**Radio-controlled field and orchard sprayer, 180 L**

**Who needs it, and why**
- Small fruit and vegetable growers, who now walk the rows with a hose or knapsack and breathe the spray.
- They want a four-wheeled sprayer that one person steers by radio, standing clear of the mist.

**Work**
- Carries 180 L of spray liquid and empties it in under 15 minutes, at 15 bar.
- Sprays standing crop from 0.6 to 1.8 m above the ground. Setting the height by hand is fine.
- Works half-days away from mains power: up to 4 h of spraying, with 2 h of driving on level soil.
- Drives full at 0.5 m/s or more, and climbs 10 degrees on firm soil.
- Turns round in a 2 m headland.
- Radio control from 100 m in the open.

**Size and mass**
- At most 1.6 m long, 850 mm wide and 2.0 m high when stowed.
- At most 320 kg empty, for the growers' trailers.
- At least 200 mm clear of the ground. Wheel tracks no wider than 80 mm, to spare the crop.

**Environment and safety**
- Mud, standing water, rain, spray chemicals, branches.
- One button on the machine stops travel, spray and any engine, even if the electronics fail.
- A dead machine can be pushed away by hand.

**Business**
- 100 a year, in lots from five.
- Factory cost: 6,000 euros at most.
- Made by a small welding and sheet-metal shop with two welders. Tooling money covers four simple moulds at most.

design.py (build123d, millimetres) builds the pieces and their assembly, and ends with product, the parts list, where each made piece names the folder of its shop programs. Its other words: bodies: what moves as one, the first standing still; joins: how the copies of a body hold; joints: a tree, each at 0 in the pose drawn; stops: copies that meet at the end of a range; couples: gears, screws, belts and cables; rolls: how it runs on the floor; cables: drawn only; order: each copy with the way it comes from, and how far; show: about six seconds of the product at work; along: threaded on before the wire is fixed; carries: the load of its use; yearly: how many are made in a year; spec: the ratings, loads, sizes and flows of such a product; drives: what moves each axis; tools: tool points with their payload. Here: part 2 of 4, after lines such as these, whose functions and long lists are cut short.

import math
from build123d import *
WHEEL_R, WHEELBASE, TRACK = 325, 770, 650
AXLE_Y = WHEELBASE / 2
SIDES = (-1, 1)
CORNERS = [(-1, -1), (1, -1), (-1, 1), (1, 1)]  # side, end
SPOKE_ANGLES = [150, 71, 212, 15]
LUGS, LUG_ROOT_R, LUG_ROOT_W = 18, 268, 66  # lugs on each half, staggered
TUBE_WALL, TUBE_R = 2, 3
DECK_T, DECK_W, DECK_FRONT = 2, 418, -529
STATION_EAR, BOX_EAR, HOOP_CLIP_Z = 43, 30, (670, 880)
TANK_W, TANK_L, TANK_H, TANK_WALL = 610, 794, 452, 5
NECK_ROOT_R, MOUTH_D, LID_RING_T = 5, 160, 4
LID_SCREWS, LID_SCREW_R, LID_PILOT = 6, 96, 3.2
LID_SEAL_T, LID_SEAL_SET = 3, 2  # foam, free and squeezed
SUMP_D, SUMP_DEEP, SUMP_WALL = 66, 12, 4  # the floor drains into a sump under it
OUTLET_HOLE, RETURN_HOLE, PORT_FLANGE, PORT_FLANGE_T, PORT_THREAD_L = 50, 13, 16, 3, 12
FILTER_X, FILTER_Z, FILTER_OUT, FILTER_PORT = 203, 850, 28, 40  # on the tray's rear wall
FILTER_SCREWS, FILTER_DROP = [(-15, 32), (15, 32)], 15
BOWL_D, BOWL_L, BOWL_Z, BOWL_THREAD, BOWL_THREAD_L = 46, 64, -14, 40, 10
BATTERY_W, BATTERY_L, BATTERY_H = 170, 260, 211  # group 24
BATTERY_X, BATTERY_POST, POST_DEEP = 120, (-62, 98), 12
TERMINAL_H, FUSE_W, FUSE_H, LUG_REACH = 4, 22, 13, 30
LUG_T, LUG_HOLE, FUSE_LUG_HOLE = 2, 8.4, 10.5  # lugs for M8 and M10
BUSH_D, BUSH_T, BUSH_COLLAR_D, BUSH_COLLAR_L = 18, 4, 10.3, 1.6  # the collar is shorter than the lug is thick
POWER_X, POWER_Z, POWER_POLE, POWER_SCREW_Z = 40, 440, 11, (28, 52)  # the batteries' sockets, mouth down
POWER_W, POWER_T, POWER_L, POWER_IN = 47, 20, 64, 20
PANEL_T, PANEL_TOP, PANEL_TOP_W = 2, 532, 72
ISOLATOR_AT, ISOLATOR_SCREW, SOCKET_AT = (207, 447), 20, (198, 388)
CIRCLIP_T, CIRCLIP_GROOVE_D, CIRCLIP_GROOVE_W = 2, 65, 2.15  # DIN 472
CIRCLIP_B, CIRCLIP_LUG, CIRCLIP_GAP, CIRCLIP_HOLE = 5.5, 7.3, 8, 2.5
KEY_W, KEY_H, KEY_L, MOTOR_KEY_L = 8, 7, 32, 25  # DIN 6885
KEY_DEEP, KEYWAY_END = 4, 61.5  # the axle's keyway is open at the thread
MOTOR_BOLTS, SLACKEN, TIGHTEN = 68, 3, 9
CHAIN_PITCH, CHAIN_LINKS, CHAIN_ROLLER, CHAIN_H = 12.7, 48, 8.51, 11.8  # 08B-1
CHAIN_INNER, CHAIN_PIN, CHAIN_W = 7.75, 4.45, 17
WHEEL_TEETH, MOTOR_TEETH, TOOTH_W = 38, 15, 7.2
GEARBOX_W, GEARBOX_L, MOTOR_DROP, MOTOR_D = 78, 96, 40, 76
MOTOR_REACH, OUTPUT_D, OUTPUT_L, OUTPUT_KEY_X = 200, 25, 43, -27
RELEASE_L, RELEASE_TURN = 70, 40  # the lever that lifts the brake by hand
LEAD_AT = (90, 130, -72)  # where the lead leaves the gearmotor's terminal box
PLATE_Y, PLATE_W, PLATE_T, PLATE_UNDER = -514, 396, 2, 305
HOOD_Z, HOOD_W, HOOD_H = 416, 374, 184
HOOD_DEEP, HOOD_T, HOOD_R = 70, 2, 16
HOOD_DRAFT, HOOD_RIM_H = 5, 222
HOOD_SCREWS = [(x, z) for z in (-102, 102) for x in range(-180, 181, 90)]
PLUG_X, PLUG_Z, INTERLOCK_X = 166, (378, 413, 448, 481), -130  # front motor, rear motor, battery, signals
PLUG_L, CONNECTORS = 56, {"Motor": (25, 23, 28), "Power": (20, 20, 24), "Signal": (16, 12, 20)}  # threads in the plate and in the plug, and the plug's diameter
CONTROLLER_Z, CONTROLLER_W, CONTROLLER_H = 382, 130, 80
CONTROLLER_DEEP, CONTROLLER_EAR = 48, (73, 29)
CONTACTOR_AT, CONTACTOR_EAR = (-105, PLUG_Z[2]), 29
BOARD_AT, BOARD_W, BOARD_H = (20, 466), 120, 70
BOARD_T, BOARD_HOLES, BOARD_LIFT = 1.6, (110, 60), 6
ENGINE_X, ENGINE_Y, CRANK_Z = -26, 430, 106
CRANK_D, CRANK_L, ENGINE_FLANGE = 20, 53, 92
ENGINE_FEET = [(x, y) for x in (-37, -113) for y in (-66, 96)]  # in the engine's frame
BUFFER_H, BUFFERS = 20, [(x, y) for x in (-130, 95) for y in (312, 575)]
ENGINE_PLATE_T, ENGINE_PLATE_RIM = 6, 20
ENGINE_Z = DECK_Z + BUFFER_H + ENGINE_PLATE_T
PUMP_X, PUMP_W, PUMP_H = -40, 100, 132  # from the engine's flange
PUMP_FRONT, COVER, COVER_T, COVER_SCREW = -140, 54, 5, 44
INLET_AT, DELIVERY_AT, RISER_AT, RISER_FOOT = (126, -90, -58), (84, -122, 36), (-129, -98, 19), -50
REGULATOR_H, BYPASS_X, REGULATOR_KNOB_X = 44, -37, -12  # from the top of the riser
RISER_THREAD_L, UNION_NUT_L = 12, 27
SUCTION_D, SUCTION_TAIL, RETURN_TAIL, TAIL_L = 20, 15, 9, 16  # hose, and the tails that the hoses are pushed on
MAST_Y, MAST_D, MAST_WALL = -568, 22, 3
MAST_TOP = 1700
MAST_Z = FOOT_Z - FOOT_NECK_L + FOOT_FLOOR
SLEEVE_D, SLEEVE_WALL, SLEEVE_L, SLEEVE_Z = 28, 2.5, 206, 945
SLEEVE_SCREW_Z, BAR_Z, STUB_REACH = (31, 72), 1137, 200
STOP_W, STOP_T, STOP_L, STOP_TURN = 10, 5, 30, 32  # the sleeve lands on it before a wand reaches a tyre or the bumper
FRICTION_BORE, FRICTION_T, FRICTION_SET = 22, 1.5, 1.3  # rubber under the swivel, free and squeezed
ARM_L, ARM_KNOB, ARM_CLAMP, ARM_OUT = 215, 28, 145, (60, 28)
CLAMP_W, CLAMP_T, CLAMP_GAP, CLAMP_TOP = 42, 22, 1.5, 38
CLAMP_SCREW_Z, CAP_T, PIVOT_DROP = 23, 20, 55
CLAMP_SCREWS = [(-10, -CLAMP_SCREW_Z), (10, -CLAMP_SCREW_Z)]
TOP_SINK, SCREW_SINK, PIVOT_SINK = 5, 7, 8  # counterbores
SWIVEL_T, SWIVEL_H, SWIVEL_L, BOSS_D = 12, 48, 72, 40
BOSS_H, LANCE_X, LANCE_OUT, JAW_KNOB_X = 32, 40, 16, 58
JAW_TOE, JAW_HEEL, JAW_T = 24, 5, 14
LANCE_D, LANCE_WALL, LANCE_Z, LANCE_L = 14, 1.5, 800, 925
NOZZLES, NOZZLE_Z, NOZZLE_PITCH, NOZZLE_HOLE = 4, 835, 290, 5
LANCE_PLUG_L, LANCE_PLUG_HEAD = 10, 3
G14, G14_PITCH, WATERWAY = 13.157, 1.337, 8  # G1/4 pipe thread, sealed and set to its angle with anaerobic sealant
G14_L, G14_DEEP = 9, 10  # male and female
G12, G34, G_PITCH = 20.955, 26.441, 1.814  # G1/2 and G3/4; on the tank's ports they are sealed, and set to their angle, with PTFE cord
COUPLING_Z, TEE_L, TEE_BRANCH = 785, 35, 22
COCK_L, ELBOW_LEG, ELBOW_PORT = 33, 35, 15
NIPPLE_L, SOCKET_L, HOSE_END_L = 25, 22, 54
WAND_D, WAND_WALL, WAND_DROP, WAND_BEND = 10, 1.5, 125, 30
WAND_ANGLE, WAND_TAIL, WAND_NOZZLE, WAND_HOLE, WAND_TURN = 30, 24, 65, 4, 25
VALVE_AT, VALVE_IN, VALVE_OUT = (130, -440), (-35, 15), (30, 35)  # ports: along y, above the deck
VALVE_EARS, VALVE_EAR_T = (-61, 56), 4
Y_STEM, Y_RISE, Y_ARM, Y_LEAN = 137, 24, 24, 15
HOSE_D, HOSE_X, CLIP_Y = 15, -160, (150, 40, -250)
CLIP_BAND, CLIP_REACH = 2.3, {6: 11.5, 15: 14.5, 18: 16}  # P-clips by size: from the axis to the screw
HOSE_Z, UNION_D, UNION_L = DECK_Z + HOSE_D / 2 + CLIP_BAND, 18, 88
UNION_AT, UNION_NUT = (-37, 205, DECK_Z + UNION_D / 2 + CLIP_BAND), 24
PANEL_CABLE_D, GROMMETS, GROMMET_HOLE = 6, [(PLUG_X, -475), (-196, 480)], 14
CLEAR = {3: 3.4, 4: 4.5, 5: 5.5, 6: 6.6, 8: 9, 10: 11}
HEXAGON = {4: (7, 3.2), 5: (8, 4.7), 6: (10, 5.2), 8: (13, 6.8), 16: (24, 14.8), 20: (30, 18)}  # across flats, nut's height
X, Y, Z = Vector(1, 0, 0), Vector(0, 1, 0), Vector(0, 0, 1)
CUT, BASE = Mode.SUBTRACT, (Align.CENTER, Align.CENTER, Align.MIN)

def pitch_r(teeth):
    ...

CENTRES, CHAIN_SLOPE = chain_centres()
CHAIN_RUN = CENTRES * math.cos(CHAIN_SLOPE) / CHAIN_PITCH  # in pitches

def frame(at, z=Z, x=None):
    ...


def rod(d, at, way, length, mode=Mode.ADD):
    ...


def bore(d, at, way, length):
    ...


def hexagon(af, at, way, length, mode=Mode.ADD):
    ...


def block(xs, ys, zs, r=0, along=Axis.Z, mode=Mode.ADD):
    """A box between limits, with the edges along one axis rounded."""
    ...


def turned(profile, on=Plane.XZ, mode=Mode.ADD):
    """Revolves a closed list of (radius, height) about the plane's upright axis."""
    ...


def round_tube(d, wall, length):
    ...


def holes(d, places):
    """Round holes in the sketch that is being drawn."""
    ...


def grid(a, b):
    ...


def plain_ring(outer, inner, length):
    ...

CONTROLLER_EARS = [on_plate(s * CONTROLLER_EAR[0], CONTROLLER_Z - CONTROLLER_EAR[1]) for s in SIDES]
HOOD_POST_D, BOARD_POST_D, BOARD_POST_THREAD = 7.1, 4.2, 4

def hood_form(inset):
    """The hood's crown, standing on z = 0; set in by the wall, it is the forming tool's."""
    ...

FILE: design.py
def make_hood():
    with BuildPart() as hood:
        with BuildSketch():
            Rectangle(PLATE_W, HOOD_RIM_H)
            holes(CLEAR[4], HOOD_SCREWS)
        extrude(amount=HOOD_T)
        add(hood_form(0))
        add(hood_form(HOOD_T), mode=CUT)
    return hood.part


def make_control_board():
    with BuildPart() as board:
        with BuildSketch():
            Rectangle(BOARD_W, BOARD_H)
            holes(3.2, grid(*BOARD_HOLES))
        extrude(amount=BOARD_T)
    return board.part


ENGINE_BOLTS = [(ENGINE_X + y, ENGINE_Y - x) for x, y in ENGINE_FEET]


def make_engine_plate():
    (x0, y0), (x1, y1) = BUFFERS[0], BUFFERS[-1]
    with BuildPart() as plate:
        with BuildSketch():
            with Locations(((x0 + x1) / 2, (y0 + y1) / 2)):
                RectangleRounded(x1 - x0 + 2 * ENGINE_PLATE_RIM, y1 - y0 + 2 * ENGINE_PLATE_RIM, ENGINE_PLATE_RIM / 2)
            with Locations(((x0 + x1) / 2, y0 + 65)):  # a window under the pump lets drips through
                RectangleRounded(x1 - x0 - 2 * ENGINE_PLATE_RIM, 110, ENGINE_PLATE_RIM, mode=CUT)
            holes(CLEAR[8], BUFFERS + ENGINE_BOLTS)
        extrude(amount=ENGINE_PLATE_T)
    return plate.part


# ---- Mast and lances
def make_mast():
    return plain_ring(MAST_D, MAST_D - 2 * MAST_WALL, MAST_TOP - MAST_Z)


def make_mast_stop():
    with BuildPart() as stop:
        Box(STOP_T, STOP_W, STOP_L, align=BASE)
    return stop.part


def make_sleeve():
    with BuildPart() as sleeve:
        round_tube(SLEEVE_D, SLEEVE_WALL, SLEEVE_L)
        for z in SLEEVE_SCREW_Z:
            bore(CLEAR[8], (0, 0, z), -Y, SLEEVE_D)
    return sleeve.part


STUB_FOOT = math.sqrt(SLEEVE_D ** 2 - MAST_D ** 2) / 2  # where the coped end begins, from the mast's axis


def make_stub():
    with BuildPart() as stub:
        round_tube(MAST_D, MAST_WALL, STUB_REACH - STUB_FOOT)
        bore(SLEEVE_D, (-MAST_D, 0, -STUB_FOOT), X, 2 * MAST_D)  # coped to the sleeve
    return stub.part


def make_arm():
    with BuildPart() as arm:
        round_tube(SLEEVE_D, SLEEVE_WALL, ARM_L)
        bore(CLEAR[8], (0, 0, ARM_KNOB), X, SLEEVE_D)
    return arm.part


def make_bar_clamp():
    """In front of the arm, which lies along x; it carries the swivel's bolt."""
    foot = PIVOT_DROP + SWIVEL_H / 2
    with BuildPart() as clamp:
        with BuildSketch(Plane.XZ.offset(CLAMP_GAP)) as outline:
            with Locations((0, (CLAMP_TOP - foot) / 2)):
                Rectangle(CLAMP_W, CLAMP_TOP + foot)
            fillet(outline.vertices().group_by(Axis.Y)[-1], CLAMP_W / 2 - 3)
            fillet(outline.vertices().group_by(Axis.Y)[0], 8)
        extrude(amount=CLAMP_T - CLAMP_GAP)
        fillet(clamp.faces().sort_by(Axis.Y)[0].edges(), 2)
        bore(SLEEVE_D, (-CLAMP_W, 0, 0), X, 2 * CLAMP_W)
        for (x, z), d, head, deep in [((0, CLAMP_SCREW_Z), 6, 18.8, TOP_SINK), *[(p, 5, 10.8, SCREW_SINK) for p in CLAMP_SCREWS]]:
            bore(CLEAR[d], (x, 0, z), -Y, CLAMP_T)
            bore(head, (x, -CLAMP_T, z), Y, deep)
        bore(21, (0, -CLAMP_GAP, -PIVOT_DROP), -Y, PIVOT_SINK)
        block((-4.25, 4.25), (0, -CLAMP_T), (-PIVOT_DROP - 4.25, 4.25 - PIVOT_DROP), mode=CUT)  # for the neck of a DIN 603 bolt
    return clamp.part


def make_clamp_cap():
    with BuildPart() as cap:
        with BuildSketch(Plane.XZ.offset(-CAP_T)) as outline:
            Rectangle(CLAMP_W, 2 * CLAMP_SCREW_Z + 22)
            fillet(outline.vertices().group_by(Axis.Y)[-1], CLAMP_W / 2 - 3)
            fillet(outline.vertices().group_by(Axis.Y)[0], 8)
            holes(CLEAR[6], [(0, CLAMP_SCREW_Z)])
            holes(CLEAR[5], CLAMP_SCREWS)
        extrude(amount=CAP_T - CLAMP_GAP)
        bore(SLEEVE_D, (-CLAMP_W, 0, 0), X, 2 * CLAMP_W)
    return cap.part


def make_swivel():
    """It turns about y, with its friction washer on the face y = 0, and seats the lance."""
    with BuildPart() as swivel:
        with BuildSketch(Plane.XZ):
            with Locations(((SWIVEL_L - CLAMP_W / 2) / 2, 0)):
                RectangleRounded(SWIVEL_L + CLAMP_W / 2, SWIVEL_H, 9)
        extrude(amount=SWIVEL_T)
        rod(BOSS_D, (0, 0, 0), -Y, BOSS_H)
        fillet(swivel.faces().sort_by(Axis.Y)[0].edges(), 2)
        bore(LANCE_D, (LANCE_X, -LANCE_OUT, -SWIVEL_H), Z, 2 * SWIVEL_H)
        bore(8.5, (0, 0, 0), -Y, BOSS_H)
        bore(CLEAR[8], (JAW_KNOB_X, 0, 0), -Y, SWIVEL_T)
        hexagon(HEXAGON[8][0] + 0.5, (JAW_KNOB_X, 0, 0), -Y, 7, CUT)  # for a DIN 6923 nut, flange outward
    return swivel.part


def make_friction_washer():
    return plain_ring(BOSS_D, FRICTION_BORE, FRICTION_T)


def make_jaw():
    """A strap clamp: its heel stands on the swivel, and the knob between heel and lance draws it down."""
    with BuildPart() as jaw:
        block((JAW_TOE, SWIVEL_L), (JAW_T - BOSS_H, -BOSS_H), (-SWIVEL_H / 2, SWIVEL_H / 2), 7, Axis.Y)
        fillet(jaw.faces().sort_by(Axis.Y)[0].edges(), 2)
        block((SWIVEL_L - JAW_HEEL, SWIVEL_L), (-SWIVEL_T, JAW_T - BOSS_H), (10 - SWIVEL_H / 2, SWIVEL_H / 2 - 10))
        bore(LANCE_D, (LANCE_X, -LANCE_OUT, -SWIVEL_H), Z, 2 * SWIVEL_H)
        bore(CLEAR[8], (JAW_KNOB_X, 0, 0), -Y, BOSS_H)
    return jaw.part


NOZZLE_HEIGHTS = [NOZZLE_Z + k * NOZZLE_PITCH for k in range(NOZZLES)]


def make_lance():
    with BuildPart() as lance:
        round_tube(LANCE_D, LANCE_WALL, LANCE_L)
        for z in NOZZLE_HEIGHTS:
            bore(NOZZLE_HOLE, (0, 0, z - LANCE_Z), -Y, LANCE_D)
    return lance.part


LANCE_PLUG_D, LANCE_PLUG_HEAD_D = LANCE_D - 2 * LANCE_WALL - 0.1, LANCE_D - 0.2


def make_lance_plug():
    r, head = LANCE_PLUG_D / 2, LANCE_PLUG_HEAD_D / 2
    with BuildPart() as plug:
        turned([(0, -LANCE_PLUG_L), (r - 0.5, -LANCE_PLUG_L), (r, 0.5 - LANCE_PLUG_L), (r, 0), (head, 0), (head, LANCE_PLUG_HEAD), (0, LANCE_PLUG_HEAD)])
    return plug.part


WAND_WAY = Vector(math.sin(math.radians(WAND_ANGLE)), 0, -math.cos(math.radians(WAND_ANGLE)))
WAND_LEG = WAND_BEND * math.tan(math.radians(WAND_ANGLE / 2))
WAND_KNEE = Vector(0, 0, -WAND_DROP - WAND_LEG)
WAND_TIP = WAND_KNEE + WAND_WAY * (WAND_LEG + WAND_TAIL)


def make_wand():
    with BuildPart() as wand:
        with BuildLine() as path:
            FilletPolyline((0, 0, 0), WAND_KNEE, WAND_TIP, radius=WAND_BEND)
        with BuildSketch():
            Circle(WAND_D / 2)
            Circle(WAND_D / 2 - WAND_WALL, mode=CUT)
        sweep(path=path.wire())
        bore(WAND_HOLE, (0, 0, -WAND_NOZZLE), X, WAND_D)
    return wand.part


# ---- Standard parts
def shank(d, length):
    turned([(0, 0), (d / 2, 0), (d / 2, 0.6 - length), (d / 2 - 0.6, -length), (0, -length)])


def make_socket_screw(d, length):
    head, key = {3: (5.5, 2.5), 4: (7, 3), 5: (8.5, 4), 8: (13, 6), 10: (16, 8)}[d]
    with BuildPart() as screw:
        shank(d, length)
        rod(head, (0, 0, 0), Z, d)
        hexagon(key, (0, 0, d), -Z, 0.55 * d, CUT)
    return screw.part


def make_button_screw(d, length):
    head, high, key = {4: (7.6, 2.2, 2.5), 5: (9.5, 2.75, 3), 6: (10.5, 3.3, 4)}[d]
    with BuildPart() as screw:
        shank(d, length)
        turned([(0, 0), (head / 2, 0), (head / 2, 0.15 * high), (0.42 * head, 0.55 * high), (0.25 * head, high), (0, high)])
        hexagon(key, (0, 0, high), -Z, 0.6 * high, CUT)
    return screw.part


def make_tapping_screw(d, length):
    with BuildPart() as screw:
        turned([(0, -length), (0.1 * d, -length), (d / 2, 0.8 * d - length), (d / 2, 0), (0.95 * d, 0), (0.95 * d, 0.48 * d), (0.62 * d, 0.83 * d), (0, 0.83 * d)])
    return screw.part


def make_hex_bolt(d, length):
    with BuildPart() as bolt:
        shank(d, length)
        hexagon(HEXAGON[d][0], (0, 0, 0), Z, {8: 5.3, 16: 10}[d])
    return bolt.part


def make_flange_bolt(d, length):
    with BuildPart() as bolt:
        shank(d, length)
        rod(2 * d + 2, (0, 0, 0), Z, 1.5)
        hexagon(HEXAGON[d][0], (0, 0, 0), Z, d)
    return bolt.part


def make_carriage_bolt(length):
    with BuildPart() as bolt:
        shank(8, length)
        block((-4, 4), (-4, 4), (0, -5))
        turned([(0, 0), (10, 0), (8, 2), (4.5, 3.8), (0, 4.5)])
    return bolt.part


def make_nut(d, af=None, high=None, flange=0, collar=0):
    af, high = af or HEXAGON[d][0], high or HEXAGON[d][1]
    with BuildPart() as nut:
        hexagon(af, (0, 0, 0), Z, high)
        if flange:
            rod(flange, (0, 0, 0), Z, 1.5)
        if collar:
            rod(af - 2, (0, 0, high), Z, collar)
        bore(d, (0, 0, 0), Z, high + collar)
    return nut.part


def make_wing_nut(d):
    with BuildPart() as nut:
        Cone(d, 0.8 * d, 1.3 * d, align=BASE)
        with BuildSketch(Plane.XZ):
            for s in SIDES:
                Polygon(*[(s * a * d, b * d) for a, b in ((0.6, 0.3), (0.9, 0.4), (2.5, 2), (2.3, 2.6), (1.7, 2.6), (0.6, 1.3))][::s], align=None)
        extrude(amount=0.2 * d, both=True)
        bore(d, (0, 0, 0), Z, 3 * d)
    return nut.part


def make_key(w, h, length, square=False):
    with BuildPart() as key:
        with BuildSketch():
            Rectangle(length, w) if square else SlotOverall(length, w)
        extrude(amount=h)
    return key.part


def make_circlip():
    r = CIRCLIP_GROOVE_D / 2
    eyes = [(s * (CIRCLIP_GAP / 2 + CIRCLIP_HOLE), CIRCLIP_LUG - CIRCLIP_HOLE - r + 0.5) for s in SIDES]
    with BuildPart() as circlip:
        with BuildSketch():
            Circle(r)
            holes(2 * r - 1.6 * CIRCLIP_B, [(0, -0.2 * CIRCLIP_B)])  # it thins toward its lugs
            with Locations(*eyes):
                Circle(CIRCLIP_HOLE + 0.5)
            Rectangle(CIRCLIP_GAP, 2 * r, align=(Align.CENTER, Align.MAX), mode=CUT)
            holes(CIRCLIP_HOLE, eyes)
        extrude(amount=CIRCLIP_T)
    return circlip.part


def make_set_screw():
    with BuildPart() as screw:
        shank(6, 8)
        hexagon(3, (0, 0, 0), -Z, 3, CUT)
    return screw.part


def make_weld_stud():
    with BuildPart() as stud:
        rod(7.5, (0, 0, 0), Z, 1)
        rod(6, (0, 0, 0), Z, 12)
    return stud.part


def make_clinch_stud(d, length):
    with BuildPart() as stud:
        rod(d, (0, 0, 0), Z, length)
    return stud.part


def make_board_standoff():
    with BuildPart() as standoff:
        rod(BOARD_POST_D, (0, 0, 0), Z, PLATE_T + BOARD_LIFT)
        bore(3, (0, 0, PLATE_T + BOARD_LIFT), -Z, BOARD_POST_THREAD)
    return standoff.part


# The plugs' ribs, which stand 1 mm over the tube's bore, are drawn as they lie when pressed in
def make_tube_plug(w, h):
    with BuildPart() as plug:
        for inset, z, high, mode in ((0, 0, 3, Mode.ADD), (TUBE_WALL, 0, -12, Mode.ADD), (TUBE_WALL + 2, 0, -12, CUT)):
            with BuildSketch(Plane.XY.offset(z)):
                RectangleRounded(w - 2 * inset, h - 2 * inset, max(TUBE_R - inset, 1))
            extrude(amount=high, mode=mode)
    return plug.part


def make_round_plug():
    r = MAST_D / 2
    with BuildPart() as plug:
        turned([(0, 3), (r - 2, 3), (r, 1.5), (r, 0), (r - MAST_WALL, 0), (r - MAST_WALL, -12), (r - MAST_WALL - 2, -12), (r - MAST_WALL - 2, 0), (0, 0)])
    return plug.part


def connector_key(coupling, play=0, mode=Mode.ADD):
    block((-0.8 - play, 0.8 + play), (coupling / 2 - 3 - play, coupling / 2 - 1.5), (5, 14), mode=mode)


def make_panel_socket(mount, coupling, _):
    """Its flange lies on the plate at z = 0; a key in its mouth lets the plug in one way only."""
    with BuildPart() as socket:
        rod(mount, (0, 0, 0), -Z, 10)
        hexagon(mount + 4, (0, 0, 0), Z, 4)
        rod(coupling, (0, 0, 4), Z, 10)
        bore(coupling - 4, (0, 0, 5), Z, 9)
        connector_key(coupling)
    return socket.part


def make_cable_plug(_, coupling, d):
    # The coupling ring is drawn in one with the body
    nose, r = coupling / 2 - 2.1, d / 2
    with BuildPart() as plug:
        rod(2 * nose, (0, 0, 6), Z, 8)
        connector_key(coupling, 0.1, CUT)
        turned([(0, 14), (coupling / 2, 14), (coupling / 2, 6), (r, 6), (r, 22), (r - 2, 22), (r - 2, PLUG_L - 12), (r - 5, PLUG_L), (0, PLUG_L)])
    return plug.part


def make_grommet():
    r = GROMMET_HOLE / 2
    with BuildPart() as grommet:
        turned([(5, 2), (r + 3, 2), (r + 3, 0), (r, 0), (r, -DECK_T), (r + 1, -DECK_T), (r - 0.5, -DECK_T - 2), (5, -DECK_T - 2)])
    return grommet.part


def make_p_clip(d):
    """About its screw; what it holds runs along y."""
    axis = (-CLIP_REACH[d], -6, d / 2 + CLIP_BAND)
    with BuildPart() as clip:
        rod(d + 2 * CLIP_BAND - 0.2, axis, Y, 12)
        block((-CLIP_REACH[d], 6), (-6, 6), (0, 2))
        bore(d, axis, Y, 12)
        bore(5.3, (0, 0, 0), Z, 2)
    return clip.part


def make_worm_clip(d):
    with BuildPart() as clip:
        rod(d + 1.6, (0, 0, -4.5), Z, 9)
        block((-8, 8), (d / 2 + 0.3, d / 2 + 8), (-5, 5), 2, Axis.X)
        hexagon(7, (8, d / 2 + 4.5, 0), X, 5)
        bore(d, (0, 0, -5), Z, 10)
    return clip.part


def make_knob_grip():
    with BuildPart() as grip:
        rod(15, (0, 0, 3), Z, 21)
        with PolarLocations(0, 4, start_angle=15):
            rod(10, (0, 0, 17), X, 17)
            with Locations((18, 0, 17)):
                Sphere(6.5)
        bore(8, (0, 0, 0), Z, 12)
        bore(7, (0, 0, 24), -Z, 3)
    return grip.part


def make_knob_stud(length):
    with BuildPart() as stud:
        shank(8, length)
        rod(15, (0, 0, 0), Z, 3)  # thrust collar
        rod(8, (0, 0, 0), Z, 12)
    return stud.part


# ---- Bought drive parts
def make_sprocket(teeth, hub, length, shaft, key_w, key_top, screw=False):
    """Teeth centred on z = 0, the hub along +z; a gap and the keyway point along +x."""
    r, seat = pitch_r(teeth), CHAIN_ROLLER / 2 + 0.1
    with BuildPart() as sprocket:
        with BuildSketch(Plane.XY.offset(-TOOTH_W / 2)):
            Circle(r + 2.6)
            with PolarLocations(r, teeth):
                Circle(seat, mode=CUT)
                Polygon((-1.6, -4), (3.5, -6.1), (3.5, 6.1), (-1.6, 4), align=None, mode=CUT)
        extrude(amount=TOOTH_W)
        rod(hub, (0, 0, -TOOTH_W / 2), Z, length)
        bore(shaft, (0, 0, -TOOTH_W), Z, 2 * length)
        block((0, key_top), (-key_w / 2, key_w / 2), (-TOOTH_W, length), mode=CUT)
        if screw:
            bore(6, (0, 0, length / 2), X, hub)
    return sprocket.part


def chain_links():
    """Each link's place: the wheel sprocket turns about the origin, the motor's about x = CENTRES."""
    big, small, a = pitch_r(WHEEL_TEETH), pitch_r(MOTOR_TEETH), CHAIN_SLOPE
    wrap, pins = MOTOR_TEETH * (0.5 - a / math.pi), []
    for s in range(CHAIN_LINKS):
        if s < CHAIN_RUN:
            pins.append(Vector(big * math.sin(a), big * math.cos(a)) + Vector(math.cos(a), -math.sin(a)) * s * CHAIN_PITCH)
        elif s < CHAIN_RUN + wrap:
            pins.append(Vector(CENTRES, 0) + Vector(0, small).rotate(Axis.Z, -math.degrees(a) - (s - CHAIN_RUN) * 360 / MOTOR_TEETH))
        elif s < 2 * CHAIN_RUN + wrap:
            pins.append(Vector(CENTRES + small * math.sin(a), -small * math.cos(a)) - Vector(math.cos(a), math.sin(a)) * (s - CHAIN_RUN - wrap) * CHAIN_PITCH)
        else:
            pins.append(Vector(0, -big).rotate(Axis.Z, math.degrees(a) - (s - 2 * CHAIN_RUN - wrap) * 360 / WHEEL_TEETH))
    return pins


def make_chain():
    pins = chain_links()
    with BuildPart() as chain:
        with BuildSketch(mode=Mode.PRIVATE) as plates:
            for p, q in zip(pins, pins[1:] + pins[:1]):
                with Locations(Location((p + q) / 2, (0, 0, math.degrees(math.atan2(q.Y - p.Y, q.X - p.X))))):
                    Rectangle((q - p).length, CHAIN_H - 2.6)
            with Locations(*pins):
                Circle(CHAIN_H / 2)
        for s in SIDES:
            extrude(plates.sketch.moved(Pos(0, 0, s * CHAIN_INNER / 2)), amount=3, dir=s * Z)
        with Locations(*pins):
            Cylinder(CHAIN_ROLLER / 2, CHAIN_INNER)
            Cylinder(CHAIN_PIN / 2, CHAIN_W)
    return chain.part


MOTOR_AXIS = Vector(GEARBOX_W / 2 + 0.5, 0, -MOTOR_DROP)


def make_gearmotor(hand):
    """The mounting face lies on x = 0 and the output points to -x; the motor lies along y, under it."""
    w, half, mid = GEARBOX_W, GEARBOX_L / 2, MOTOR_AXIS
    with BuildPart() as motor:
        block((0, w), (-half, half), (-half - 32, half), 12, Axis.X)
        rod(64, (w - 4, 0, 0), X, 5)  # wheel cover
        rod(MOTOR_D, mid, hand * Y, MOTOR_REACH - 38)
        rod(MOTOR_D - 10, mid, hand * Y, MOTOR_REACH)  # brake
        x, y, z = LEAD_AT
        block((w - 14, x + 10), (hand * y, hand * (y + 30)), (z - 10, z + 24), 3, Axis.Y)  # terminal box
        bore(OUTPUT_D + 0.2, (0, 0, 0), X, 50)
        bore(10.2, mid + Y * hand * MOTOR_REACH, -hand * Y, 10)
        for y, z in grid(MOTOR_BOLTS, MOTOR_BOLTS):
            bore(8, (0, y, z), X, 16)
    return motor.part


def make_gearmotor_output():
    """Along z, from the mounting face into the gearbox."""
    with BuildPart() as output:
        rod(OUTPUT_D, (0, 0, -OUTPUT_L), Z, OUTPUT_L + 50)
        chamfer(output.faces().sort_by(Axis.Z)[0].edges(), 0.5)
        with BuildSketch(Plane(origin=(OUTPUT_D / 2 - KEY_DEEP, 0, OUTPUT_KEY_X), x_dir=Z, z_dir=X)):
            SlotOverall(MOTOR_KEY_L, KEY_W)
        extrude(amount=KEY_H, mode=CUT)
    return output.part


def make_brake_lever():
    """On the brake's end, z = 0; turned aside, its cam holds the brake open."""
    with BuildPart() as lever:
        rod(10, (0, 0, -10), Z, 11)
        with BuildSketch(Plane.XY.offset(0.5)):
            Circle(12)
            with Locations((RELEASE_L / 2, 0)):
                SlotCenterToCenter(RELEASE_L, 14)
        extrude(amount=6)
    return lever.part


# ---- Engine, in its own frame: feet on z = 0, the shaft along +x from the flange at x = 0, the cylinder toward +y
def make_engine():
    up = Plane(origin=(-65, 0, CRANK_Z), x_dir=X, z_dir=(0, math.cos(math.radians(25)), math.sin(math.radians(25))))
    with BuildPart() as engine:
        block((-127, -7), (-75, 75), (14, 184), 18, Axis.X)  # crankcase
        block((-127, -7), (-78, -48), (14, 52), mode=CUT)
        block((-127, -23), (-81, 111), (0, 15))  # feet
        for x, y in ENGINE_FEET:
            bore(CLEAR[8], (x, y, 0), Z, 15)
        with Locations(up.location):
            Cylinder(40, 145, align=BASE)
            with Locations(*[(0, 0, 84 + 8 * k) for k in range(8)]):
                Box(106, 104, 2.5)  # cooling fins
            with Locations((0, 0, 157)):
                Box(100, 92, 28)  # head
            with Locations((0, 0, 184)):
                Box(86, 66, 27)  # valve cover
        for x, y in ((-45, 150), (-105, 135)):
            rod(30, (x, y, 180), Z, 55)  # exhaust and inlet
        for x, y in grid(75, 90):
            block((x - 82, x - 62), (y - 12, y + 12), (170, 232))  # tank brackets
        rod(124, (-8, 0, CRANK_Z), X, 8)  # flange
        for y, z in grid(*[ENGINE_FLANGE / math.sqrt(2)] * 2):
            bore(8, (0, y, CRANK_Z + z), -X, 18)
        bore(CRANK_D + 0.2, (0, 0, CRANK_Z), -X, 38)
        bore(CRANK_D + 10.2, (-29.9, 0, CRANK_Z), -X, 8.2)
        rod(26, (-62, -65, 72), (0, -0.87, 0.5), 45)  # oil filler
    return engine.part


def make_engine_shroud():
    with BuildPart() as shroud:
        for grow, deep, mode in ((0, 78, Mode.ADD), (-2, 76, CUT)):
            with BuildSketch(Plane.YZ.offset(-127)):
                with Locations((0, CRANK_Z)):
                    Circle(98 + grow)
                    Rectangle(165 + grow, 130 + 2 * grow, rotation=25, align=(Align.MIN, Align.CENTER))
            extrude(amount=-deep, mode=mode)
        rod(160, (-205, 0, CRANK_Z), -X, 45)  # recoil starter
        with Locations(frame((-250, 0, CRANK_Z), -X)):
            with PolarLocations(54, 12):
                Box(34, 9, 12, mode=CUT)
        for turn in range(-36, 49, 12):  # louvres in the fan's cover
            with Locations(Location((-166, 0, CRANK_Z), (90 - turn, 0, 0)) * Pos(0, 0, 97)):
                Box(44, 6, 8, mode=CUT)
        block((-236, -220), (-80, -40), (CRANK_Z + 60, CRANK_Z + 80))  # pull handle
    return shroud.part


def make_engine_boxes():
    with BuildPart() as boxes:
        block((-99, -5), (112, 222), (235, 320), 12, Axis.X)  # silencer
        rod(20, (-28, 222, 285), Y, 8)  # tail pipe, pointing away from the tank
        bore(17, (-28, 230, 285), -Y, 30)
        block((-216, -99), (90, 220), (235, 331), 14, Axis.X)  # air cleaner
        for k in range(5):
            block((-8, -5), (128, 206), (250 + 12 * k, 255 + 12 * k), mode=CUT)
    return boxes.part


def make_fuel_tank():
    with BuildPart() as tank:
        block((-226, -18), (-130, 84), (232, 332), 30)
        fillet(tank.faces().sort_by(Axis.Z)[-1].edges(), 18)
        rod(58, (-122, -23, 331), Z, 15)  # filler cap
    return tank.part


def make_crankshaft():
    with BuildPart() as shaft:
        rod(CRANK_D, (-38, 0, CRANK_Z), X, CRANK_L + 38)
        chamfer(shaft.faces().sort_by(Axis.X)[-1].edges(), 1)
        rod(CRANK_D + 10, (-38, 0, CRANK_Z), X, 8)  # main journal
        with BuildSketch(Plane.XY.offset(CRANK_Z + CRANK_D / 2 - 3)):
            with Locations((CRANK_L - 22, 0)):
                SlotOverall(36, 5)
        extrude(amount=5, mode=CUT)
    return shaft.part


def make_buffer(part):
    with BuildPart() as buffer:
        if part == "foot":
            turned([(4, 0), (15, 0), (15, 2), (6, 2), (6, 9), (4, 9)])
        elif part == "rubber":
            turned([(6, 2), (15, 2), (14, BUFFER_H / 2), (15, BUFFER_H - 2), (0, BUFFER_H - 2), (0, 12), (6, 12)])
        else:
            turned([(0, BUFFER_H - 2), (15, BUFFER_H - 2), (15, BUFFER_H), (4, BUFFER_H), (4, BUFFER_H + 18), (0, BUFFER_H + 18)])
    return buffer.part


# ---- Pump, about the middle of the engine's flange, its head toward -y
PUMP_BOLTS = grid(*[ENGINE_FLANGE / math.sqrt(2)] * 2)


def make_pump():
    x0, x1 = PUMP_X - PUMP_W / 2, PUMP_X + PUMP_W / 2
    with BuildPart() as pump:
        rod(120, (0, 0, 0), -Y, 10)  # flange
        rod(54, (0, 0, 0), -Y, 50)
        block((x0 + 8, 45), (-48, -76), (-52, 52), 40, Axis.Y)  # reduction gear
        block((x0, x1), (-76, PUMP_FRONT), (-PUMP_H / 2 - 4, PUMP_H / 2 - 4), 10, Axis.Y)
        for k in range(4):
            block((x0 - 4, x1 + 4), (-128 + 9 * k, -124 + 9 * k), (-28, 18), 2, Axis.Y)  # ribs
        for d, at, way in ((26, (x1, *INLET_AT[1:]), -X), (24, (x1, DELIVERY_AT[1], DELIVERY_AT[2] + 14), -X), (34, (x0, RISER_AT[1], RISER_FOOT), X)):
            rod(d, at, way, 12)  # port bosses
        for x, z in PUMP_BOLTS:
            bore(CLEAR[8], (x, 0, z), -Y, 10)
        bore(32.2, (0, 0, 0), -Y, CRANK_L + 5)
    return pump.part


def make_pump_input():
    with BuildPart() as sleeve:
        rod(32, (0, -2, 0), -Y, CRANK_L + 3)
        bore(CRANK_D, (0, 0, 0), -Y, CRANK_L)
        block((-2.5, 2.5), (0, -CRANK_L), (0, CRANK_D / 2 + 2.3), mode=CUT)
    return sleeve.part


def make_pump_cover():
    with BuildPart() as cover:
        with BuildSketch(Plane.XZ):
            RectangleRounded(COVER - 4, COVER, 6)
            holes(14, grid(COVER_SCREW, COVER_SCREW))  # the corners are cut back for the screws
        extrude(amount=COVER_T)
    return cover.part


COVER_Z = [s * (COVER / 2 + 1) - 4 for s in SIDES]
PUMP_SCREWS = [*[frame((PUMP_X + x, PUMP_FRONT, z + dz), -Y) for z in COVER_Z for x, dz in grid(COVER_SCREW, COVER_SCREW)],
               *[frame((PUMP_X + s * (COVER_SCREW - 6), PUMP_FRONT, COVER_Z[1] + COVER_SCREW / 2), -Y) for s in SIDES],
               *[frame((PUMP_X - PUMP_W / 2, -82, z), -X) for z in (-28, 46)]]


def make_pump_screw():
    # Only the head is drawn
    with BuildPart() as screw:
        rod(8.5, (0, 0, 0), Z, 6)
        hexagon(4, (0, 0, 6), -Z, 3, CUT)
    return screw.part


def make_pump_riser():
    """The pump's second outlet, which carries the regulator."""
    x, y, z = RISER_AT
    start = Vector(PUMP_X - PUMP_W / 2, y, RISER_FOOT)
    with BuildPart() as riser:
        with BuildLine() as path:
            FilletPolyline(start, (x, y, start.Z), RISER_AT, radius=34)
        with BuildSketch(Plane(origin=start, z_dir=X)):
            Circle(16)
            Circle(6, mode=CUT)
        sweep(path=path.wire())
        rod(G12, RISER_AT, Z, RISER_THREAD_L)
        bore(12, RISER_AT, Z, RISER_THREAD_L)
    return riser.part


def make_pump_inlet():
    x, y, z = INLET_AT
    face = PUMP_X + PUMP_W / 2
    with BuildPart() as inlet:
        rod(18, (face, y, z), X, x - TAIL_L - face)
        for start, length in ((0, 14), (52, 22)):
            hexagon(24, (face + start, y, z), X, length)
        rod(SUCTION_TAIL, INLET_AT, -X, TAIL_L)
        bore(SUCTION_TAIL - 3, (face, y, z), X, x - face)
    return inlet.part


def make_pump_delivery():
    x, y, z = DELIVERY_AT
    face = PUMP_X + PUMP_W / 2
    with BuildPart() as delivery:
        rod(18, (face, y, z + 14), X, x - face)
        block((x - 10, x + 10), (y - 10, y + 10), (z, z + 24), 3)
        bore(WATERWAY - 1, (face, y, z + 15), X, x - face)
        bore(WATERWAY, (x, y, z), Z, 20)
        bore(G14, (x, y, z), Z, G14_DEEP)
    return delivery.part


def make_regulator():
    """Its collar seats on the pump's riser, and a union nut draws it down at any angle; the bypass points down."""
    h, seat = REGULATOR_H, RISER_THREAD_L
    with BuildPart() as body:
        block((BYPASS_X - 11, 16), (-14, 14), (h - 14, h + 14), 3, Axis.X)
        rod(15, (0, 0, seat), Z, h - seat)
        rod(18, (0, 0, seat), Z, 3)
        rod(24, (16, 0, h), X, 12)
        bore(WATERWAY, (0, 0, seat), Z, h - seat)
        bore(WATERWAY, (BYPASS_X, 0, h), -Z, 14)
        bore(WATERWAY - 1, (BYPASS_X - 4, 0, h), X, 8 - BYPASS_X)
        bore(G14, (BYPASS_X, 0, h - 14), Z, G14_DEEP)
        bore(12.2, (REGULATOR_KNOB_X, 14, h), -Y, 8)
    return body.part


def make_regulator_nut():
    with BuildPart() as nut:
        rod(27, (0, 0, 1), Z, UNION_NUT_L)
        hexagon(27, (0, 0, 1 + UNION_NUT_L), -Z, 10)
        bore(G12, (0, 0, 0), Z, RISER_THREAD_L + 3)
        bore(15.2, (0, 0, 1), Z, UNION_NUT_L)
    return nut.part


def make_regulator_knob():
    with BuildPart() as knob:
        rod(12, (REGULATOR_KNOB_X, 6, REGULATOR_H), Y, 9)
        rod(22, (REGULATOR_KNOB_X, 14.2, REGULATOR_H), Y, 22)
        hexagon(30, (REGULATOR_KNOB_X, 36, REGULATOR_H), Y, 18)
    return knob.part


def make_gauge():
    """On the delivery pipe's back, its dial toward the far side."""
    x, y, z = DELIVERY_AT
    with BuildPart() as gauge:
        hexagon(14, (x, y + 10, z + 12), Y, 34)
        rod(50, (x - 10, y + 66, z + 12), X, 26)
        bore(44, (x + 16, y + 66, z + 12), -X, 3)
    return gauge.part


# ---- Bought fittings
def male_end(at, way):
    rod(G14, at, way, G14_L)


def female_end(at, way):
    bore(G14, at, way, G14_DEEP)


def make_hose_end():
    """It screws in toward -z; the hose leaves along +z."""
    with BuildPart() as end:
        male_end((0, 0, 0), -Z)
        hexagon(17, (0, 0, 0), Z, 7)
        rod(14, (0, 0, 0), Z, 30)
        hexagon(19, (0, 0, 11), Z, 15)  # swivel nut
        bore(WATERWAY, (0, 0, -G14_L), Z, 40)
    return end.part


def make_ferrule():
    with BuildPart() as ferrule:
        turned([(WATERWAY / 2, 30), (9.5, 30), *[(r, 34 + 6 * k + dz) for k in range(3) for r, dz in ((9.5, 0), (8.5, 1.5), (9.5, 3))], (9.5, HOSE_END_L), (WATERWAY / 2, HOSE_END_L)])
    return ferrule.part


def make_hose_union():
    # Two hoses are crimped on its tails; they are drawn as one that runs through
    with BuildPart() as union:
        with BuildSketch(Plane.YZ):
            RegularPolygon(9.5, 6, major_radius=False)
            Circle(HOSE_D / 2, mode=CUT)
        extrude(amount=UNION_NUT / 2, both=True)
    return union.part


def make_union_ferrule():
    r, length = UNION_D / 2, (UNION_L - UNION_NUT) / 2
    with BuildPart() as ferrule:
        turned([(HOSE_D / 2, 0), (r, 0), *[(r - dr, z + dz) for z in (4, 8, 25) for dr, dz in ((0, 0), (0.8, 1.5), (0, 3))], (r, length), (HOSE_D / 2, length)])
    return ferrule.part


def make_coupling():
    with BuildPart() as coupling:
        hexagon(17, (0, 0, 0), Z, 27)
        bore(WATERWAY, (0, 0, 0), Z, 27)
        female_end((0, 0, 0), Z)
        bore(LANCE_D + 0.1, (0, 0, LANCE_Z - COUPLING_Z), Z, 27)
    return coupling.part


def make_tee():
    with BuildPart() as tee:
        block((-9, 9), (-9, 9), (0, -TEE_L), 3)
        rod(17, (0, 0, -TEE_BRANCH), Y, TEE_BRANCH)
        male_end((0, 0, 0), Z)
        bore(WATERWAY, (0, 0, G14_L), -Z, TEE_L + G14_L)
        bore(WATERWAY - 1, (0, 0, -TEE_BRANCH), Y, TEE_BRANCH)
        female_end((0, 0, -TEE_L), Z)
        female_end((0, TEE_BRANCH, -TEE_BRANCH), -Y)
    return tee.part

COCK_BALL = 12  # below the cock's shoulder


def make_cock():
    with BuildPart() as cock:
        hexagon(18, (0, 0, 0), -Z, 6)
        rod(17.5, (0, 0, 0), -Z, COCK_L)
        hexagon(18, (0, 0, -COCK_L), Z, 11)
        rod(10, (0, 0, -COCK_BALL), Y, 13)
        male_end((0, 0, 0), Z)
        bore(WATERWAY - 1, (0, 0, G14_L), -Z, COCK_L + G14_L)
        female_end((0, 0, -COCK_L), Z)
        with Locations((0, 0, -COCK_BALL)):
            Sphere(6.1, mode=CUT)
        bore(5.2, (0, 0, -COCK_BALL), Y, 13)
    return cock.part


def make_cock_handle():
    with BuildPart() as handle:
        with Locations((0, 0, -COCK_BALL)):
            Sphere(6)
        rod(5, (0, 0, -COCK_BALL), Y, 14)
        block((-4, 4), (13.2, 19), (-COCK_BALL - 18, 5 - COCK_BALL), 3, Axis.Y)
        bore(WATERWAY - 1, (0, 0, 0), -Z, 2 * COCK_BALL)
    return handle.part


def make_elbow():
    """About its corner: the male leg along +z, the port toward -y."""
    with BuildPart() as elbow:
        block((-9, 9), (-ELBOW_PORT, 9), (-9, 9), 3, Axis.Y)
        rod(15, (0, 0, 0), Z, ELBOW_LEG)
        hexagon(17, (0, 0, ELBOW_LEG), -Z, 9)
        male_end((0, 0, ELBOW_LEG), Z)
        bore(WATERWAY, (0, 0, -4), Z, ELBOW_LEG + G14_L + 4)
        bore(WATERWAY, (0, 0, 0), -Y, ELBOW_PORT)
        female_end((0, -ELBOW_PORT, 0), Y)
    return elbow.part


def make_nipple():
    with BuildPart() as nipple:
        hexagon(17, (0, 0, 0), -Z, 10)
        rod(17, (0, 0, 0), -Z, NIPPLE_L)
        male_end((0, 0, 0), Z)
        bore(WATERWAY, (0, 0, G14_L), -Z, NIPPLE_L + G14_L)
        female_end((0, 0, -NIPPLE_L), Z)
    return nipple.part


def make_wand_socket():
    with BuildPart() as socket:
        hexagon(18, (0, 0, 0), -Z, 12)
        rod(14, (0, 0, 0), -Z, SOCKET_L)
        male_end((0, 0, 0), Z)
        bore(WATERWAY - 1, (0, 0, G14_L), -Z, SOCKET_L + G14_L)
        bore(WAND_D + 0.1, (0, 0, -SOCKET_L), Z, 12)
    return socket.part


def spray_cap(at, way):
    """A cup with the orifice in its floor, 16 long."""
    on = Plane(origin=at, z_dir=way)
    turned([(0.6, 0), (10, 0), (12, 3), (12, 15), (11, 16), (8.5, 16), (7.5, 11), (0.6, 11)], Plane(origin=at, x_dir=on.x_dir, z_dir=-on.y_dir))


NOZZLE_OUT, NOZZLE_NECK = 33, 18


def make_nozzle_body():
    # It is clamped over a hole in the lance, the outlet along +x; its saddle, screws and seal are drawn as one closed ring
    with BuildPart() as body:
        block((-10, 10), (-12, 11), (-8, 8), 5)
        for s in SIDES:  # the saddle's ears and screws
            rod(10, (s * 12, -7, 0), Y, 15)
            rod(7, (s * 12, 8, 0), Y, 3)
        rod(15, (0, -12, 0), -Y, 3)
        rod(19, (0, -15, 0), -Y, 33)
        hexagon(13, (0, -48, 0), -Y, 7)
        rod(16, (0, -NOZZLE_OUT, 0), X, NOZZLE_NECK)
        bore(LANCE_D, (0, 0, -10), Z, 20)
        bore(NOZZLE_HOLE, (0, 0, 0), -Y, NOZZLE_OUT + 3)
        bore(NOZZLE_HOLE, (0, -NOZZLE_OUT, 0), X, NOZZLE_NECK)
    return body.part


def make_nozzle_cap():
    with BuildPart() as cap:
        spray_cap((NOZZLE_NECK, -NOZZLE_OUT, 0), X)
        block((NOZZLE_NECK + 10, NOZZLE_NECK + 11), (-NOZZLE_OUT - 6, 6 - NOZZLE_OUT), (-1, 1), mode=CUT)  # the tip's slot
    return cap.part


def make_side_nozzle():
    with BuildPart() as nozzle:
        rod(15, (0, 0, -9), Z, 18)
        rod(12, (0, 0, 0), X, 12)
        bore(WAND_HOLE, (0, 0, 0), X, 12)
        spray_cap((12, 0, 0), X)
        bore(WAND_D + 0.1, (0, 0, -9), Z, 18)
    return nozzle.part


def make_end_nozzle():
    with BuildPart() as nozzle:
        rod(14, (0, 0, -10), Z, 14)
        bore(WAND_D + 0.1, (0, 0, 0), -Z, 10)
        bore(WATERWAY - 1, (0, 0, 0), Z, 4)
        spray_cap((0, 0, 4), Z)
    return nozzle.part


Y_CENTRE = Vector(-Y_STEM, 0, Y_RISE)  # from the valve's outlet
Y_WAYS = [(-X).rotate(Axis.Y, -Y_LEAN), Z.rotate(Axis.Y, -Y_LEAN)]


def make_y_piece():
    knee = Vector(-14, 0, 0)
    way, length = (Y_CENTRE - knee).normalized(), (Y_CENTRE - knee).length
    with BuildPart() as y:
        for d, mode in ((18, Mode.ADD), (WATERWAY, CUT)):
            if mode == Mode.ADD:
                male_end((0, 0, 0), X)
                hexagon(19, knee + way * 14, way, 22)
                hexagon(22, knee + way * 62, way, 36)
            rod(d, knee, X, -knee.X + G14_L * (mode == CUT), mode)
            rod(d, knee, way, length, mode)
            for branch in Y_WAYS:
                rod(d, Y_CENTRE, branch, Y_ARM, mode)
            with Locations(knee, Y_CENTRE):
                Sphere(d / 2 + 1, mode=mode)
        for branch in Y_WAYS:
            female_end(Y_CENTRE + branch * Y_ARM, -branch)
    return y.part


def make_spray_valve():
    """On the deck; both ports face -x."""
    with BuildPart() as valve:
        block((-25, 25), (-50, 45), (0, 48), 5)
        for y, z in (VALVE_IN, VALVE_OUT):
            bore(WATERWAY, (-25, y, z), X, 29)
            female_end((-25, y, z), X)
        way = Vector(0, VALVE_OUT[0] - VALVE_IN[0], VALVE_OUT[1] - VALVE_IN[1])
        bore(WATERWAY - 1, (0, *VALVE_IN), way, way.length)
        block((-10, 10), (VALVE_EARS[0] - 9, VALVE_EARS[1] + 9), (0, VALVE_EAR_T), 5)
        for y in VALVE_EARS:
            bore(8, (0, y, 0), Z, VALVE_EAR_T)
    return valve.part


def make_valve_coil():
    with BuildPart() as coil:
        block((25, 52), (-19, 19), (8, 46), 6, Axis.X)
    return coil.part


TAP_D, TAP_L, TAP_BALL, TAP_TAIL, TAP_DRAIN, CHECK_L = 34, 44, 25, 21, 31, 26
PORT_IN = PORT_THREAD_L - 1


# Both ports are spin-welded on from outside: the flange lies under the tank at z = 0, and the pilot ends below the floor's inner face
def make_tank_outlet():
    pilot, neck, way, floor = OUTLET_HOLE / 2 - 0.1, G34 / 2, G34 / 2 - 5, -PORT_FLANGE_T - SUMP_DEEP
    with BuildPart() as outlet:
        turned([(way, floor - PORT_THREAD_L), (neck, floor - PORT_THREAD_L), (neck, floor), (neck + SUMP_WALL, floor), (pilot + 2, -PORT_FLANGE_T), (SUMP_D / 2, -PORT_FLANGE_T),
                (SUMP_D / 2, 0), (pilot, 0), (pilot, TANK_WALL - 1), (pilot - SUMP_WALL, TANK_WALL - 1), (pilot - SUMP_WALL, -PORT_FLANGE_T), (way, floor + SUMP_WALL / 2)])
    return outlet.part


def make_tank_return():
    with BuildPart() as port:
        rod(G12 + PORT_FLANGE, (0, 0, 0), -Z, PORT_FLANGE_T)
        rod(G12, (0, 0, -PORT_FLANGE_T), -Z, PORT_THREAD_L)
        rod(RETURN_HOLE - 0.2, (0, 0, 0), Z, TANK_WALL - 1)
        bore(RETURN_TAIL - 2, (0, 0, TANK_WALL), -Z, TANK_WALL + PORT_FLANGE_T + PORT_THREAD_L)
    return port.part


def make_check_valve():
    # It opens toward the tank only; its ball and spring aren't drawn
    with BuildPart() as valve:
        hexagon(27, (0, 0, 0), -Z, PORT_THREAD_L)
        rod(24, (0, 0, 0), -Z, CHECK_L)
        rod(RETURN_TAIL, (0, 0, -CHECK_L), -Z, TAIL_L)
        bore(RETURN_TAIL - 2, (0, 0, 0), -Z, CHECK_L + TAIL_L)
        bore(G12, (0, 0, 0), -Z, PORT_THREAD_L)
    return valve.part


def make_drain_cap():
    with BuildPart() as cap:
        hexagon(32, (0, 0, 0), -Z, PORT_IN + 4)
        bore(G34, (0, 0, 0), -Z, PORT_IN)
    return cap.part


def make_tank_cock():
    """Three ways: the tank above, the suction hose toward +y, and the drain, for a hose's union nut, toward +x."""
    ball = Vector(0, 0, -TAP_BALL)
    with BuildPart() as cock:
        hexagon(TAP_D + 2, (0, 0, 0), -Z, 8)
        rod(TAP_D, (0, 0, 0), -Z, TAP_L)
        rod(SUCTION_D + 2, ball, Y, TAP_TAIL)
        rod(SUCTION_TAIL, ball, Y, TAP_TAIL + TAIL_L)
        rod(G34, ball, X, TAP_DRAIN)
        for way in (X, Y, Z):
            bore(SUCTION_TAIL - 3, ball, way, TAP_TAIL + TAIL_L)
        bore(G34, (0, 0, 0), -Z, PORT_THREAD_L)
        with Locations(ball):
            Sphere(11.1, mode=CUT)
        bore(8.2, ball, -Z, TAP_L)
    return cock.part


def make_tank_cock_handle():
    """The handle points to the open way: spray at 0, shut between, drain at 270 degrees."""
    ball = Vector(0, 0, -TAP_BALL)
    with BuildPart() as handle:
        with Locations(ball):
            Sphere(11)
        rod(8, ball, -Z, TAP_L - TAP_BALL + 1)
        block((-7, 7), (-9, 36), (-TAP_L - 0.2, -TAP_L - 6), 5)
        for way in (Y, Z):
            bore(SUCTION_TAIL - 3, ball - way * 3, way, TAP_BALL)
    return handle.part


def make_filter_head():
    """Its back lies on the tray at y = 0; both tails point down, beside the bowl."""
    middle = Vector(0, FILTER_OUT, 0)
    with BuildPart() as head:
        block((-24, 24), (0, 12), (BOWL_Z, FILTER_SCREWS[0][1] + 8), 5, Axis.Y)
        rod(BOWL_D, middle + Z * BOWL_Z, Z, -2 * BOWL_Z)
        rod(BOWL_THREAD, middle + Z * BOWL_Z, -Z, BOWL_THREAD_L)
        for s in SIDES:
            corner = middle + X * s * FILTER_PORT
            rod(SUCTION_D, middle, s * X, FILTER_PORT + SUCTION_D / 2)
            rod(SUCTION_D - 2, corner, -Z, FILTER_DROP)
            rod(SUCTION_TAIL, corner, -Z, FILTER_DROP + TAIL_L)
            bore(SUCTION_TAIL - 3, corner + Z * 3, -Z, FILTER_DROP + TAIL_L + 3)
        for x, d in ((0, 16), (15, 6)):  # the liquid comes down outside the screen, and leaves from within it
            bore(d, middle + X * x + Z * 3, -Z, 3 - BOWL_Z + BOWL_THREAD_L)
        bore(SUCTION_TAIL - 4, middle + X * 13, X, FILTER_PORT - 13)
        bore(SUCTION_TAIL - 4, middle, -X, FILTER_PORT)
        for x, z in FILTER_SCREWS:
            bore(5, (x, 0, z), Y, 10)
    return head.part


def make_filter_bowl():
    r, inside = BOWL_D / 2, BOWL_THREAD / 2
    with BuildPart() as bowl:
        turned([(inside, 0), (r, 0), (r, 4 - BOWL_L), (r - 4, -BOWL_L), (0, -BOWL_L), (0, 3 - BOWL_L), (inside, 3 - BOWL_L)])
        with PolarLocations(r, 8, start_angle=22.5):
            rod(4, (0, 0, -1), -Z, 14)  # grip
    return bowl.part


def make_filter_screen():
    # A tube of gauze between the head and the bowl's floor, drawn closed
    return plain_ring(22, 20, BOWL_L - BOWL_THREAD_L - 3)


LID_BORE_R, LID_THREAD_R, LID_COLLAR = MOUTH_D / 2, MOUTH_D / 2 + 8, 22


def make_lid_ring():
    with BuildPart() as ring:
        turned([(LID_BORE_R, 0), (LID_SCREW_R + 7, 0), (LID_SCREW_R + 7, LID_RING_T), (LID_THREAD_R, LID_RING_T), (LID_THREAD_R, LID_COLLAR), (LID_BORE_R, LID_COLLAR)])
        with PolarLocations(LID_SCREW_R, LID_SCREWS):
            bore(CLEAR[4], (0, 0, 0), Z, LID_RING_T)
    return ring.part


def make_lid_seal():
    with BuildPart() as seal:
        round_tube(2 * (LID_SCREW_R + 7), LID_SCREW_R + 7 - LID_BORE_R, LID_SEAL_T)
        with PolarLocations(LID_SCREW_R, LID_SCREWS):
            bore(CLEAR[4], (0, 0, 0), Z, LID_SEAL_T)
    return seal.part


def make_fill_basket():
    r = LID_BORE_R - 0.2
    with BuildPart() as basket:
        turned([(r + 6, 0), (r + 6, 2), (r - 2, 2), (r - 2, -6), (r - 14, -128), (0, -128), (0, -130), (r - 12, -130), (r, -6), (r, 0)])
        with Locations((0, 0, -129)):
            with GridLocations(12, 0, 9, 1):
                Box(3, 80, 4, mode=CUT)
    return basket.part


def make_tank_lid():
    r = LID_THREAD_R
    with BuildPart() as lid:
        turned([(2, 2), (r, 2), (r, -13), (r + 5, -13), (r + 5, 3), (r + 2, 6), (18, 6), (15, 12), (2, 12)])  # vented in the middle
        with PolarLocations(r + 5, 12, start_angle=15):
            rod(8, (0, 0, -13), Z, 15)
    return lid.part


# ---- Bought electrics
def make_battery():
    with BuildPart() as battery:
        block((-BATTERY_W / 2, BATTERY_W / 2), (-BATTERY_L / 2, BATTERY_L / 2), (0, BATTERY_H), 6)
        for s in SIDES:
            rod(18, (BATTERY_POST[0], s * BATTERY_POST[1], BATTERY_H), Z, TERMINAL_H)
            bore(8, (BATTERY_POST[0], s * BATTERY_POST[1], BATTERY_H + TERMINAL_H), -Z, POST_DEEP)
    return battery.part


def make_battery_handle():
    with BuildPart() as handle:
        block((BATTERY_W / 2, BATTERY_W / 2 + 7), (10 - BATTERY_L / 2, BATTERY_L / 2 - 10), (BATTERY_H - 12, BATTERY_H), 2, Axis.Y)
    return handle.part


def make_fuse():
    """It lies between the plus terminal and its lug; a sleeve in it keeps the bolt off its contacts."""
    with BuildPart() as fuse:
        block((-FUSE_W / 2, FUSE_W / 2), (-FUSE_W / 2, FUSE_W / 2), (0, FUSE_H), 3)
        bore(8.4, (0, 0, 0), Z, FUSE_H)
    return fuse.part


def make_insulating_bush():
    """Its flange lies on the lug at z = 0. It keeps the bolt's head and shank off the lug, so that all current passes the fuse."""
    with BuildPart() as bush:
        rod(BUSH_D, (0, 0, 0), Z, BUSH_T)
        rod(BUSH_COLLAR_D, (0, 0, 0), -Z, BUSH_COLLAR_L)
        bore(LUG_HOLE, (0, 0, BUSH_T), -Z, BUSH_T + BUSH_COLLAR_L)
    return bush.part


def make_stud_fuse():
    """It screws on a live stud, so that the thin wire is fused where it begins."""
    with BuildPart() as fuse:
        block((-8, 8), (-8, 20), (0, 8), 3)
        bore(8, (0, 0, 0), Z, 8)
    return fuse.part


def make_terminal_boot():
    """It lies along the lug, and is stretched over the bolt's flange."""
    half = FUSE_W / 2 + 0.2
    with BuildPart() as boot:
        block((-half - 2, LUG_REACH), (-half - 2, half + 2), (-TERMINAL_H, 14), 5)
        fillet(boot.faces().sort_by(Axis.Z)[-1].edges(), 3)
        block((-half, 17), (-half, half), (-TERMINAL_H, 2), 3, mode=CUT)
        block((12, LUG_REACH), (-5, 5), (-TERMINAL_H, 10), mode=CUT)
        bore(17.4, (0, 0, 0), Z, 11)
    return boot.part


def make_battery_socket():
    """Its back lies on y = 0, and its mouth on z = 0."""
    with BuildPart() as socket:
        block((-POWER_W / 2, POWER_W / 2), (0, POWER_T), (0, POWER_L), 2)
        block((3 - POWER_W / 2, POWER_W / 2 - 3), (3, POWER_T - 3), (0, POWER_IN), 2, mode=CUT)
        block((4, 7), (3, 6), (0, POWER_IN))  # key
        for z in POWER_SCREW_Z:
            bore(CLEAR[5], (0, 0, z), Y, POWER_T)
    return socket.part


def make_battery_plug():
    with BuildPart() as plug:
        block((-POWER_W / 2, POWER_W / 2), (0, POWER_T), (POWER_IN - POWER_L, 0), 2)
        block((3 - POWER_W / 2, POWER_W / 2 - 3), (3, POWER_T - 3), (0, POWER_IN - 1), 2)
        block((4, 7), (3, 6), (0, POWER_IN), mode=CUT)
    return plug.part


def make_cable_lug(hole):
    with BuildPart() as lug:
        block((-9, 16), (-9, 9), (0, LUG_T), 4)
        rod(10, (14, 0, 5), X, LUG_REACH - 14)
        bore(hole, (0, 0, 0), Z, LUG_T)
    return lug.part


def make_isolator():
    """Behind the panel, whose outer face is z = 0; y points up."""
    with BuildPart() as isolator:
        block((-28, 28), (-28, 28), (-PANEL_T, -42), 6)
        rod(23, (0, 0, -PANEL_T), Z, PANEL_T + 1)
        for s in SIDES:
            rod(8, (s * 14, 12, -42), -Z, 14)
            bore(5, (-s * ISOLATOR_SCREW, s * ISOLATOR_SCREW, -PANEL_T), -Z, 12)
        bore(10.2, (0, 0, 1), -Z, 20)
    return isolator.part


def make_isolator_lever():
    with BuildPart() as lever:
        rod(10, (0, 0, -19), Z, 21)
        rod(38, (0, 0, 1), Z, 5)
        with BuildSketch(Plane.XY.offset(6)):
            Circle(15)
            with Locations(Location((18, -4), -12)):
                SlotOverall(40, 13)
        extrude(amount=6)
        for at in ((0, 0, 12), (16, -5, 12)):  # screw heads
            rod(4, at, Z, 1)
    return lever.part


def make_charge_socket():
    with BuildPart() as socket:
        rod(50, (0, 0, 0), Z, 14)  # cap
        fillet(socket.faces().sort_by(Axis.Z)[-1].edges(), 4)
        rod(16, (0, 0, 0), -Z, 20)
    return socket.part


def make_controller():
    w, h, deep = CONTROLLER_W / 2, CONTROLLER_H / 2, CONTROLLER_DEEP
    with BuildPart() as controller:
        block((-w, w), (-h, h), (0, deep))
        for k in range(-4, 5):
            block((12 * k - 3, 12 * k + 3), (-h, h - 14), (deep - 10, deep), mode=CUT)  # fins
        for s in SIDES:
            block((s * w, s * (w + 16)), (-h, 22 - h), (0, 3))
            rod(6, (s * 40, h, 38), Y, 10)  # supply studs
            for z in PLUG_Z[:2]:
                block((s * w, s * (w + 10)), (z - CONTROLLER_Z - 8, z - CONTROLLER_Z + 8), (28, 46))  # a plug for each motor
        for x, y in CONTROLLER_EARS:
            bore(CLEAR[4], (x, y + HOOD_Z - CONTROLLER_Z, 0), Z, 3)
    return controller.part


def make_contactor():
    with BuildPart() as contactor:
        block((-24, 24), (-20, 20), (0, 30), 6)
        block((-9, 9), (-CONTACTOR_EAR - 7, CONTACTOR_EAR + 7), (0, 3), 4)
        for s in SIDES:
            rod(8, (s * 13, 0, 30), Z, 14)
            bore(CLEAR[4], (0, s * CONTACTOR_EAR, 0), Z, 3)
    return contactor.part


def eared_box(w, deep, high, ear):
    block((-w / 2, w / 2), (-deep / 2, deep / 2), (0, high), 5)
    block((-ear - 7, ear + 7), (-8, 8), (0, 3), 3)
    for s in SIDES:
        bore(CLEAR[5], (s * ear, 0, 0), Z, 3)


def make_stop_station():
    with BuildPart() as station:
        eared_box(68, 68, 54, STATION_EAR)
        bore(28.2, (0, 0, 54), -Z, 15)
    return station.part


def make_stop_head():
    with BuildPart() as head:
        turned([(0, 44), (14, 44), (14, 70), (20, 72), (20, 82), (12, 88), (0, 89)])
    return head.part


def make_ignition_relay():
    with BuildPart() as relay:
        eared_box(42, 56, 32, BOX_EAR)
    return relay.part


def make_receiver():
    with BuildPart() as receiver:
        eared_box(42, 56, 26, BOX_EAR)
        rod(9, (0, -14, 26), Z, 105)  # aerial
    return receiver.part


# ---- Places
corners = [Location((0, t * AXLE_Y, WHEEL_R), (0, 0, 90 - 90 * s)) for s, t in CORNERS]
hands = [-s * t for s, t in CORNERS]


def on_axle(x, turn=0, z=0):
    """On the axle's line, or so high above it: z outward, x up."""
    return frame((x, 0, z), X, Z) * Rot(0, 0, turn)


def wheel_turns(side, wanted):
    """The axle's turn, with its sprocket in mesh, and the wheel's on the hexagon, with a lug on the ground and the hub's screw nearest to its angle."""
    meshed = [90 - math.degrees(CHAIN_SLOPE) + k * 360 / WHEEL_TEETH for k in range(WHEEL_TEETH)]
    standing = [(a, a + 60 * k) for a in meshed for k in range(6) if (a + 1) % (180 / LUGS) < 2]
    return min(standing, key=lambda p: abs((90 + side * (p[1] + 90) - wanted + 180) % 360 - 180))


turns = [wheel_turns(s, a) for (s, _), a in zip(CORNERS, SPOKE_ANGLES)]
MOTOR_TURN = 90 - math.degrees(CHAIN_SLOPE) + CHAIN_RUN % 1 * 360 / MOTOR_TEETH
axles = [c * on_axle(0, a) for c, (a, _) in zip(corners, turns)]
wheels = [c * on_axle(TRACK / 2, w) for c, (_, w) in zip(corners, turns)]
outputs = [c * on_axle(0, MOTOR_TURN, CENTRES) for c in corners]
control = frame((0, PLATE_Y, HOOD_Z), -Y, X)
engine_at = Location((ENGINE_X, ENGINE_Y, ENGINE_Z), (0, 0, -90))
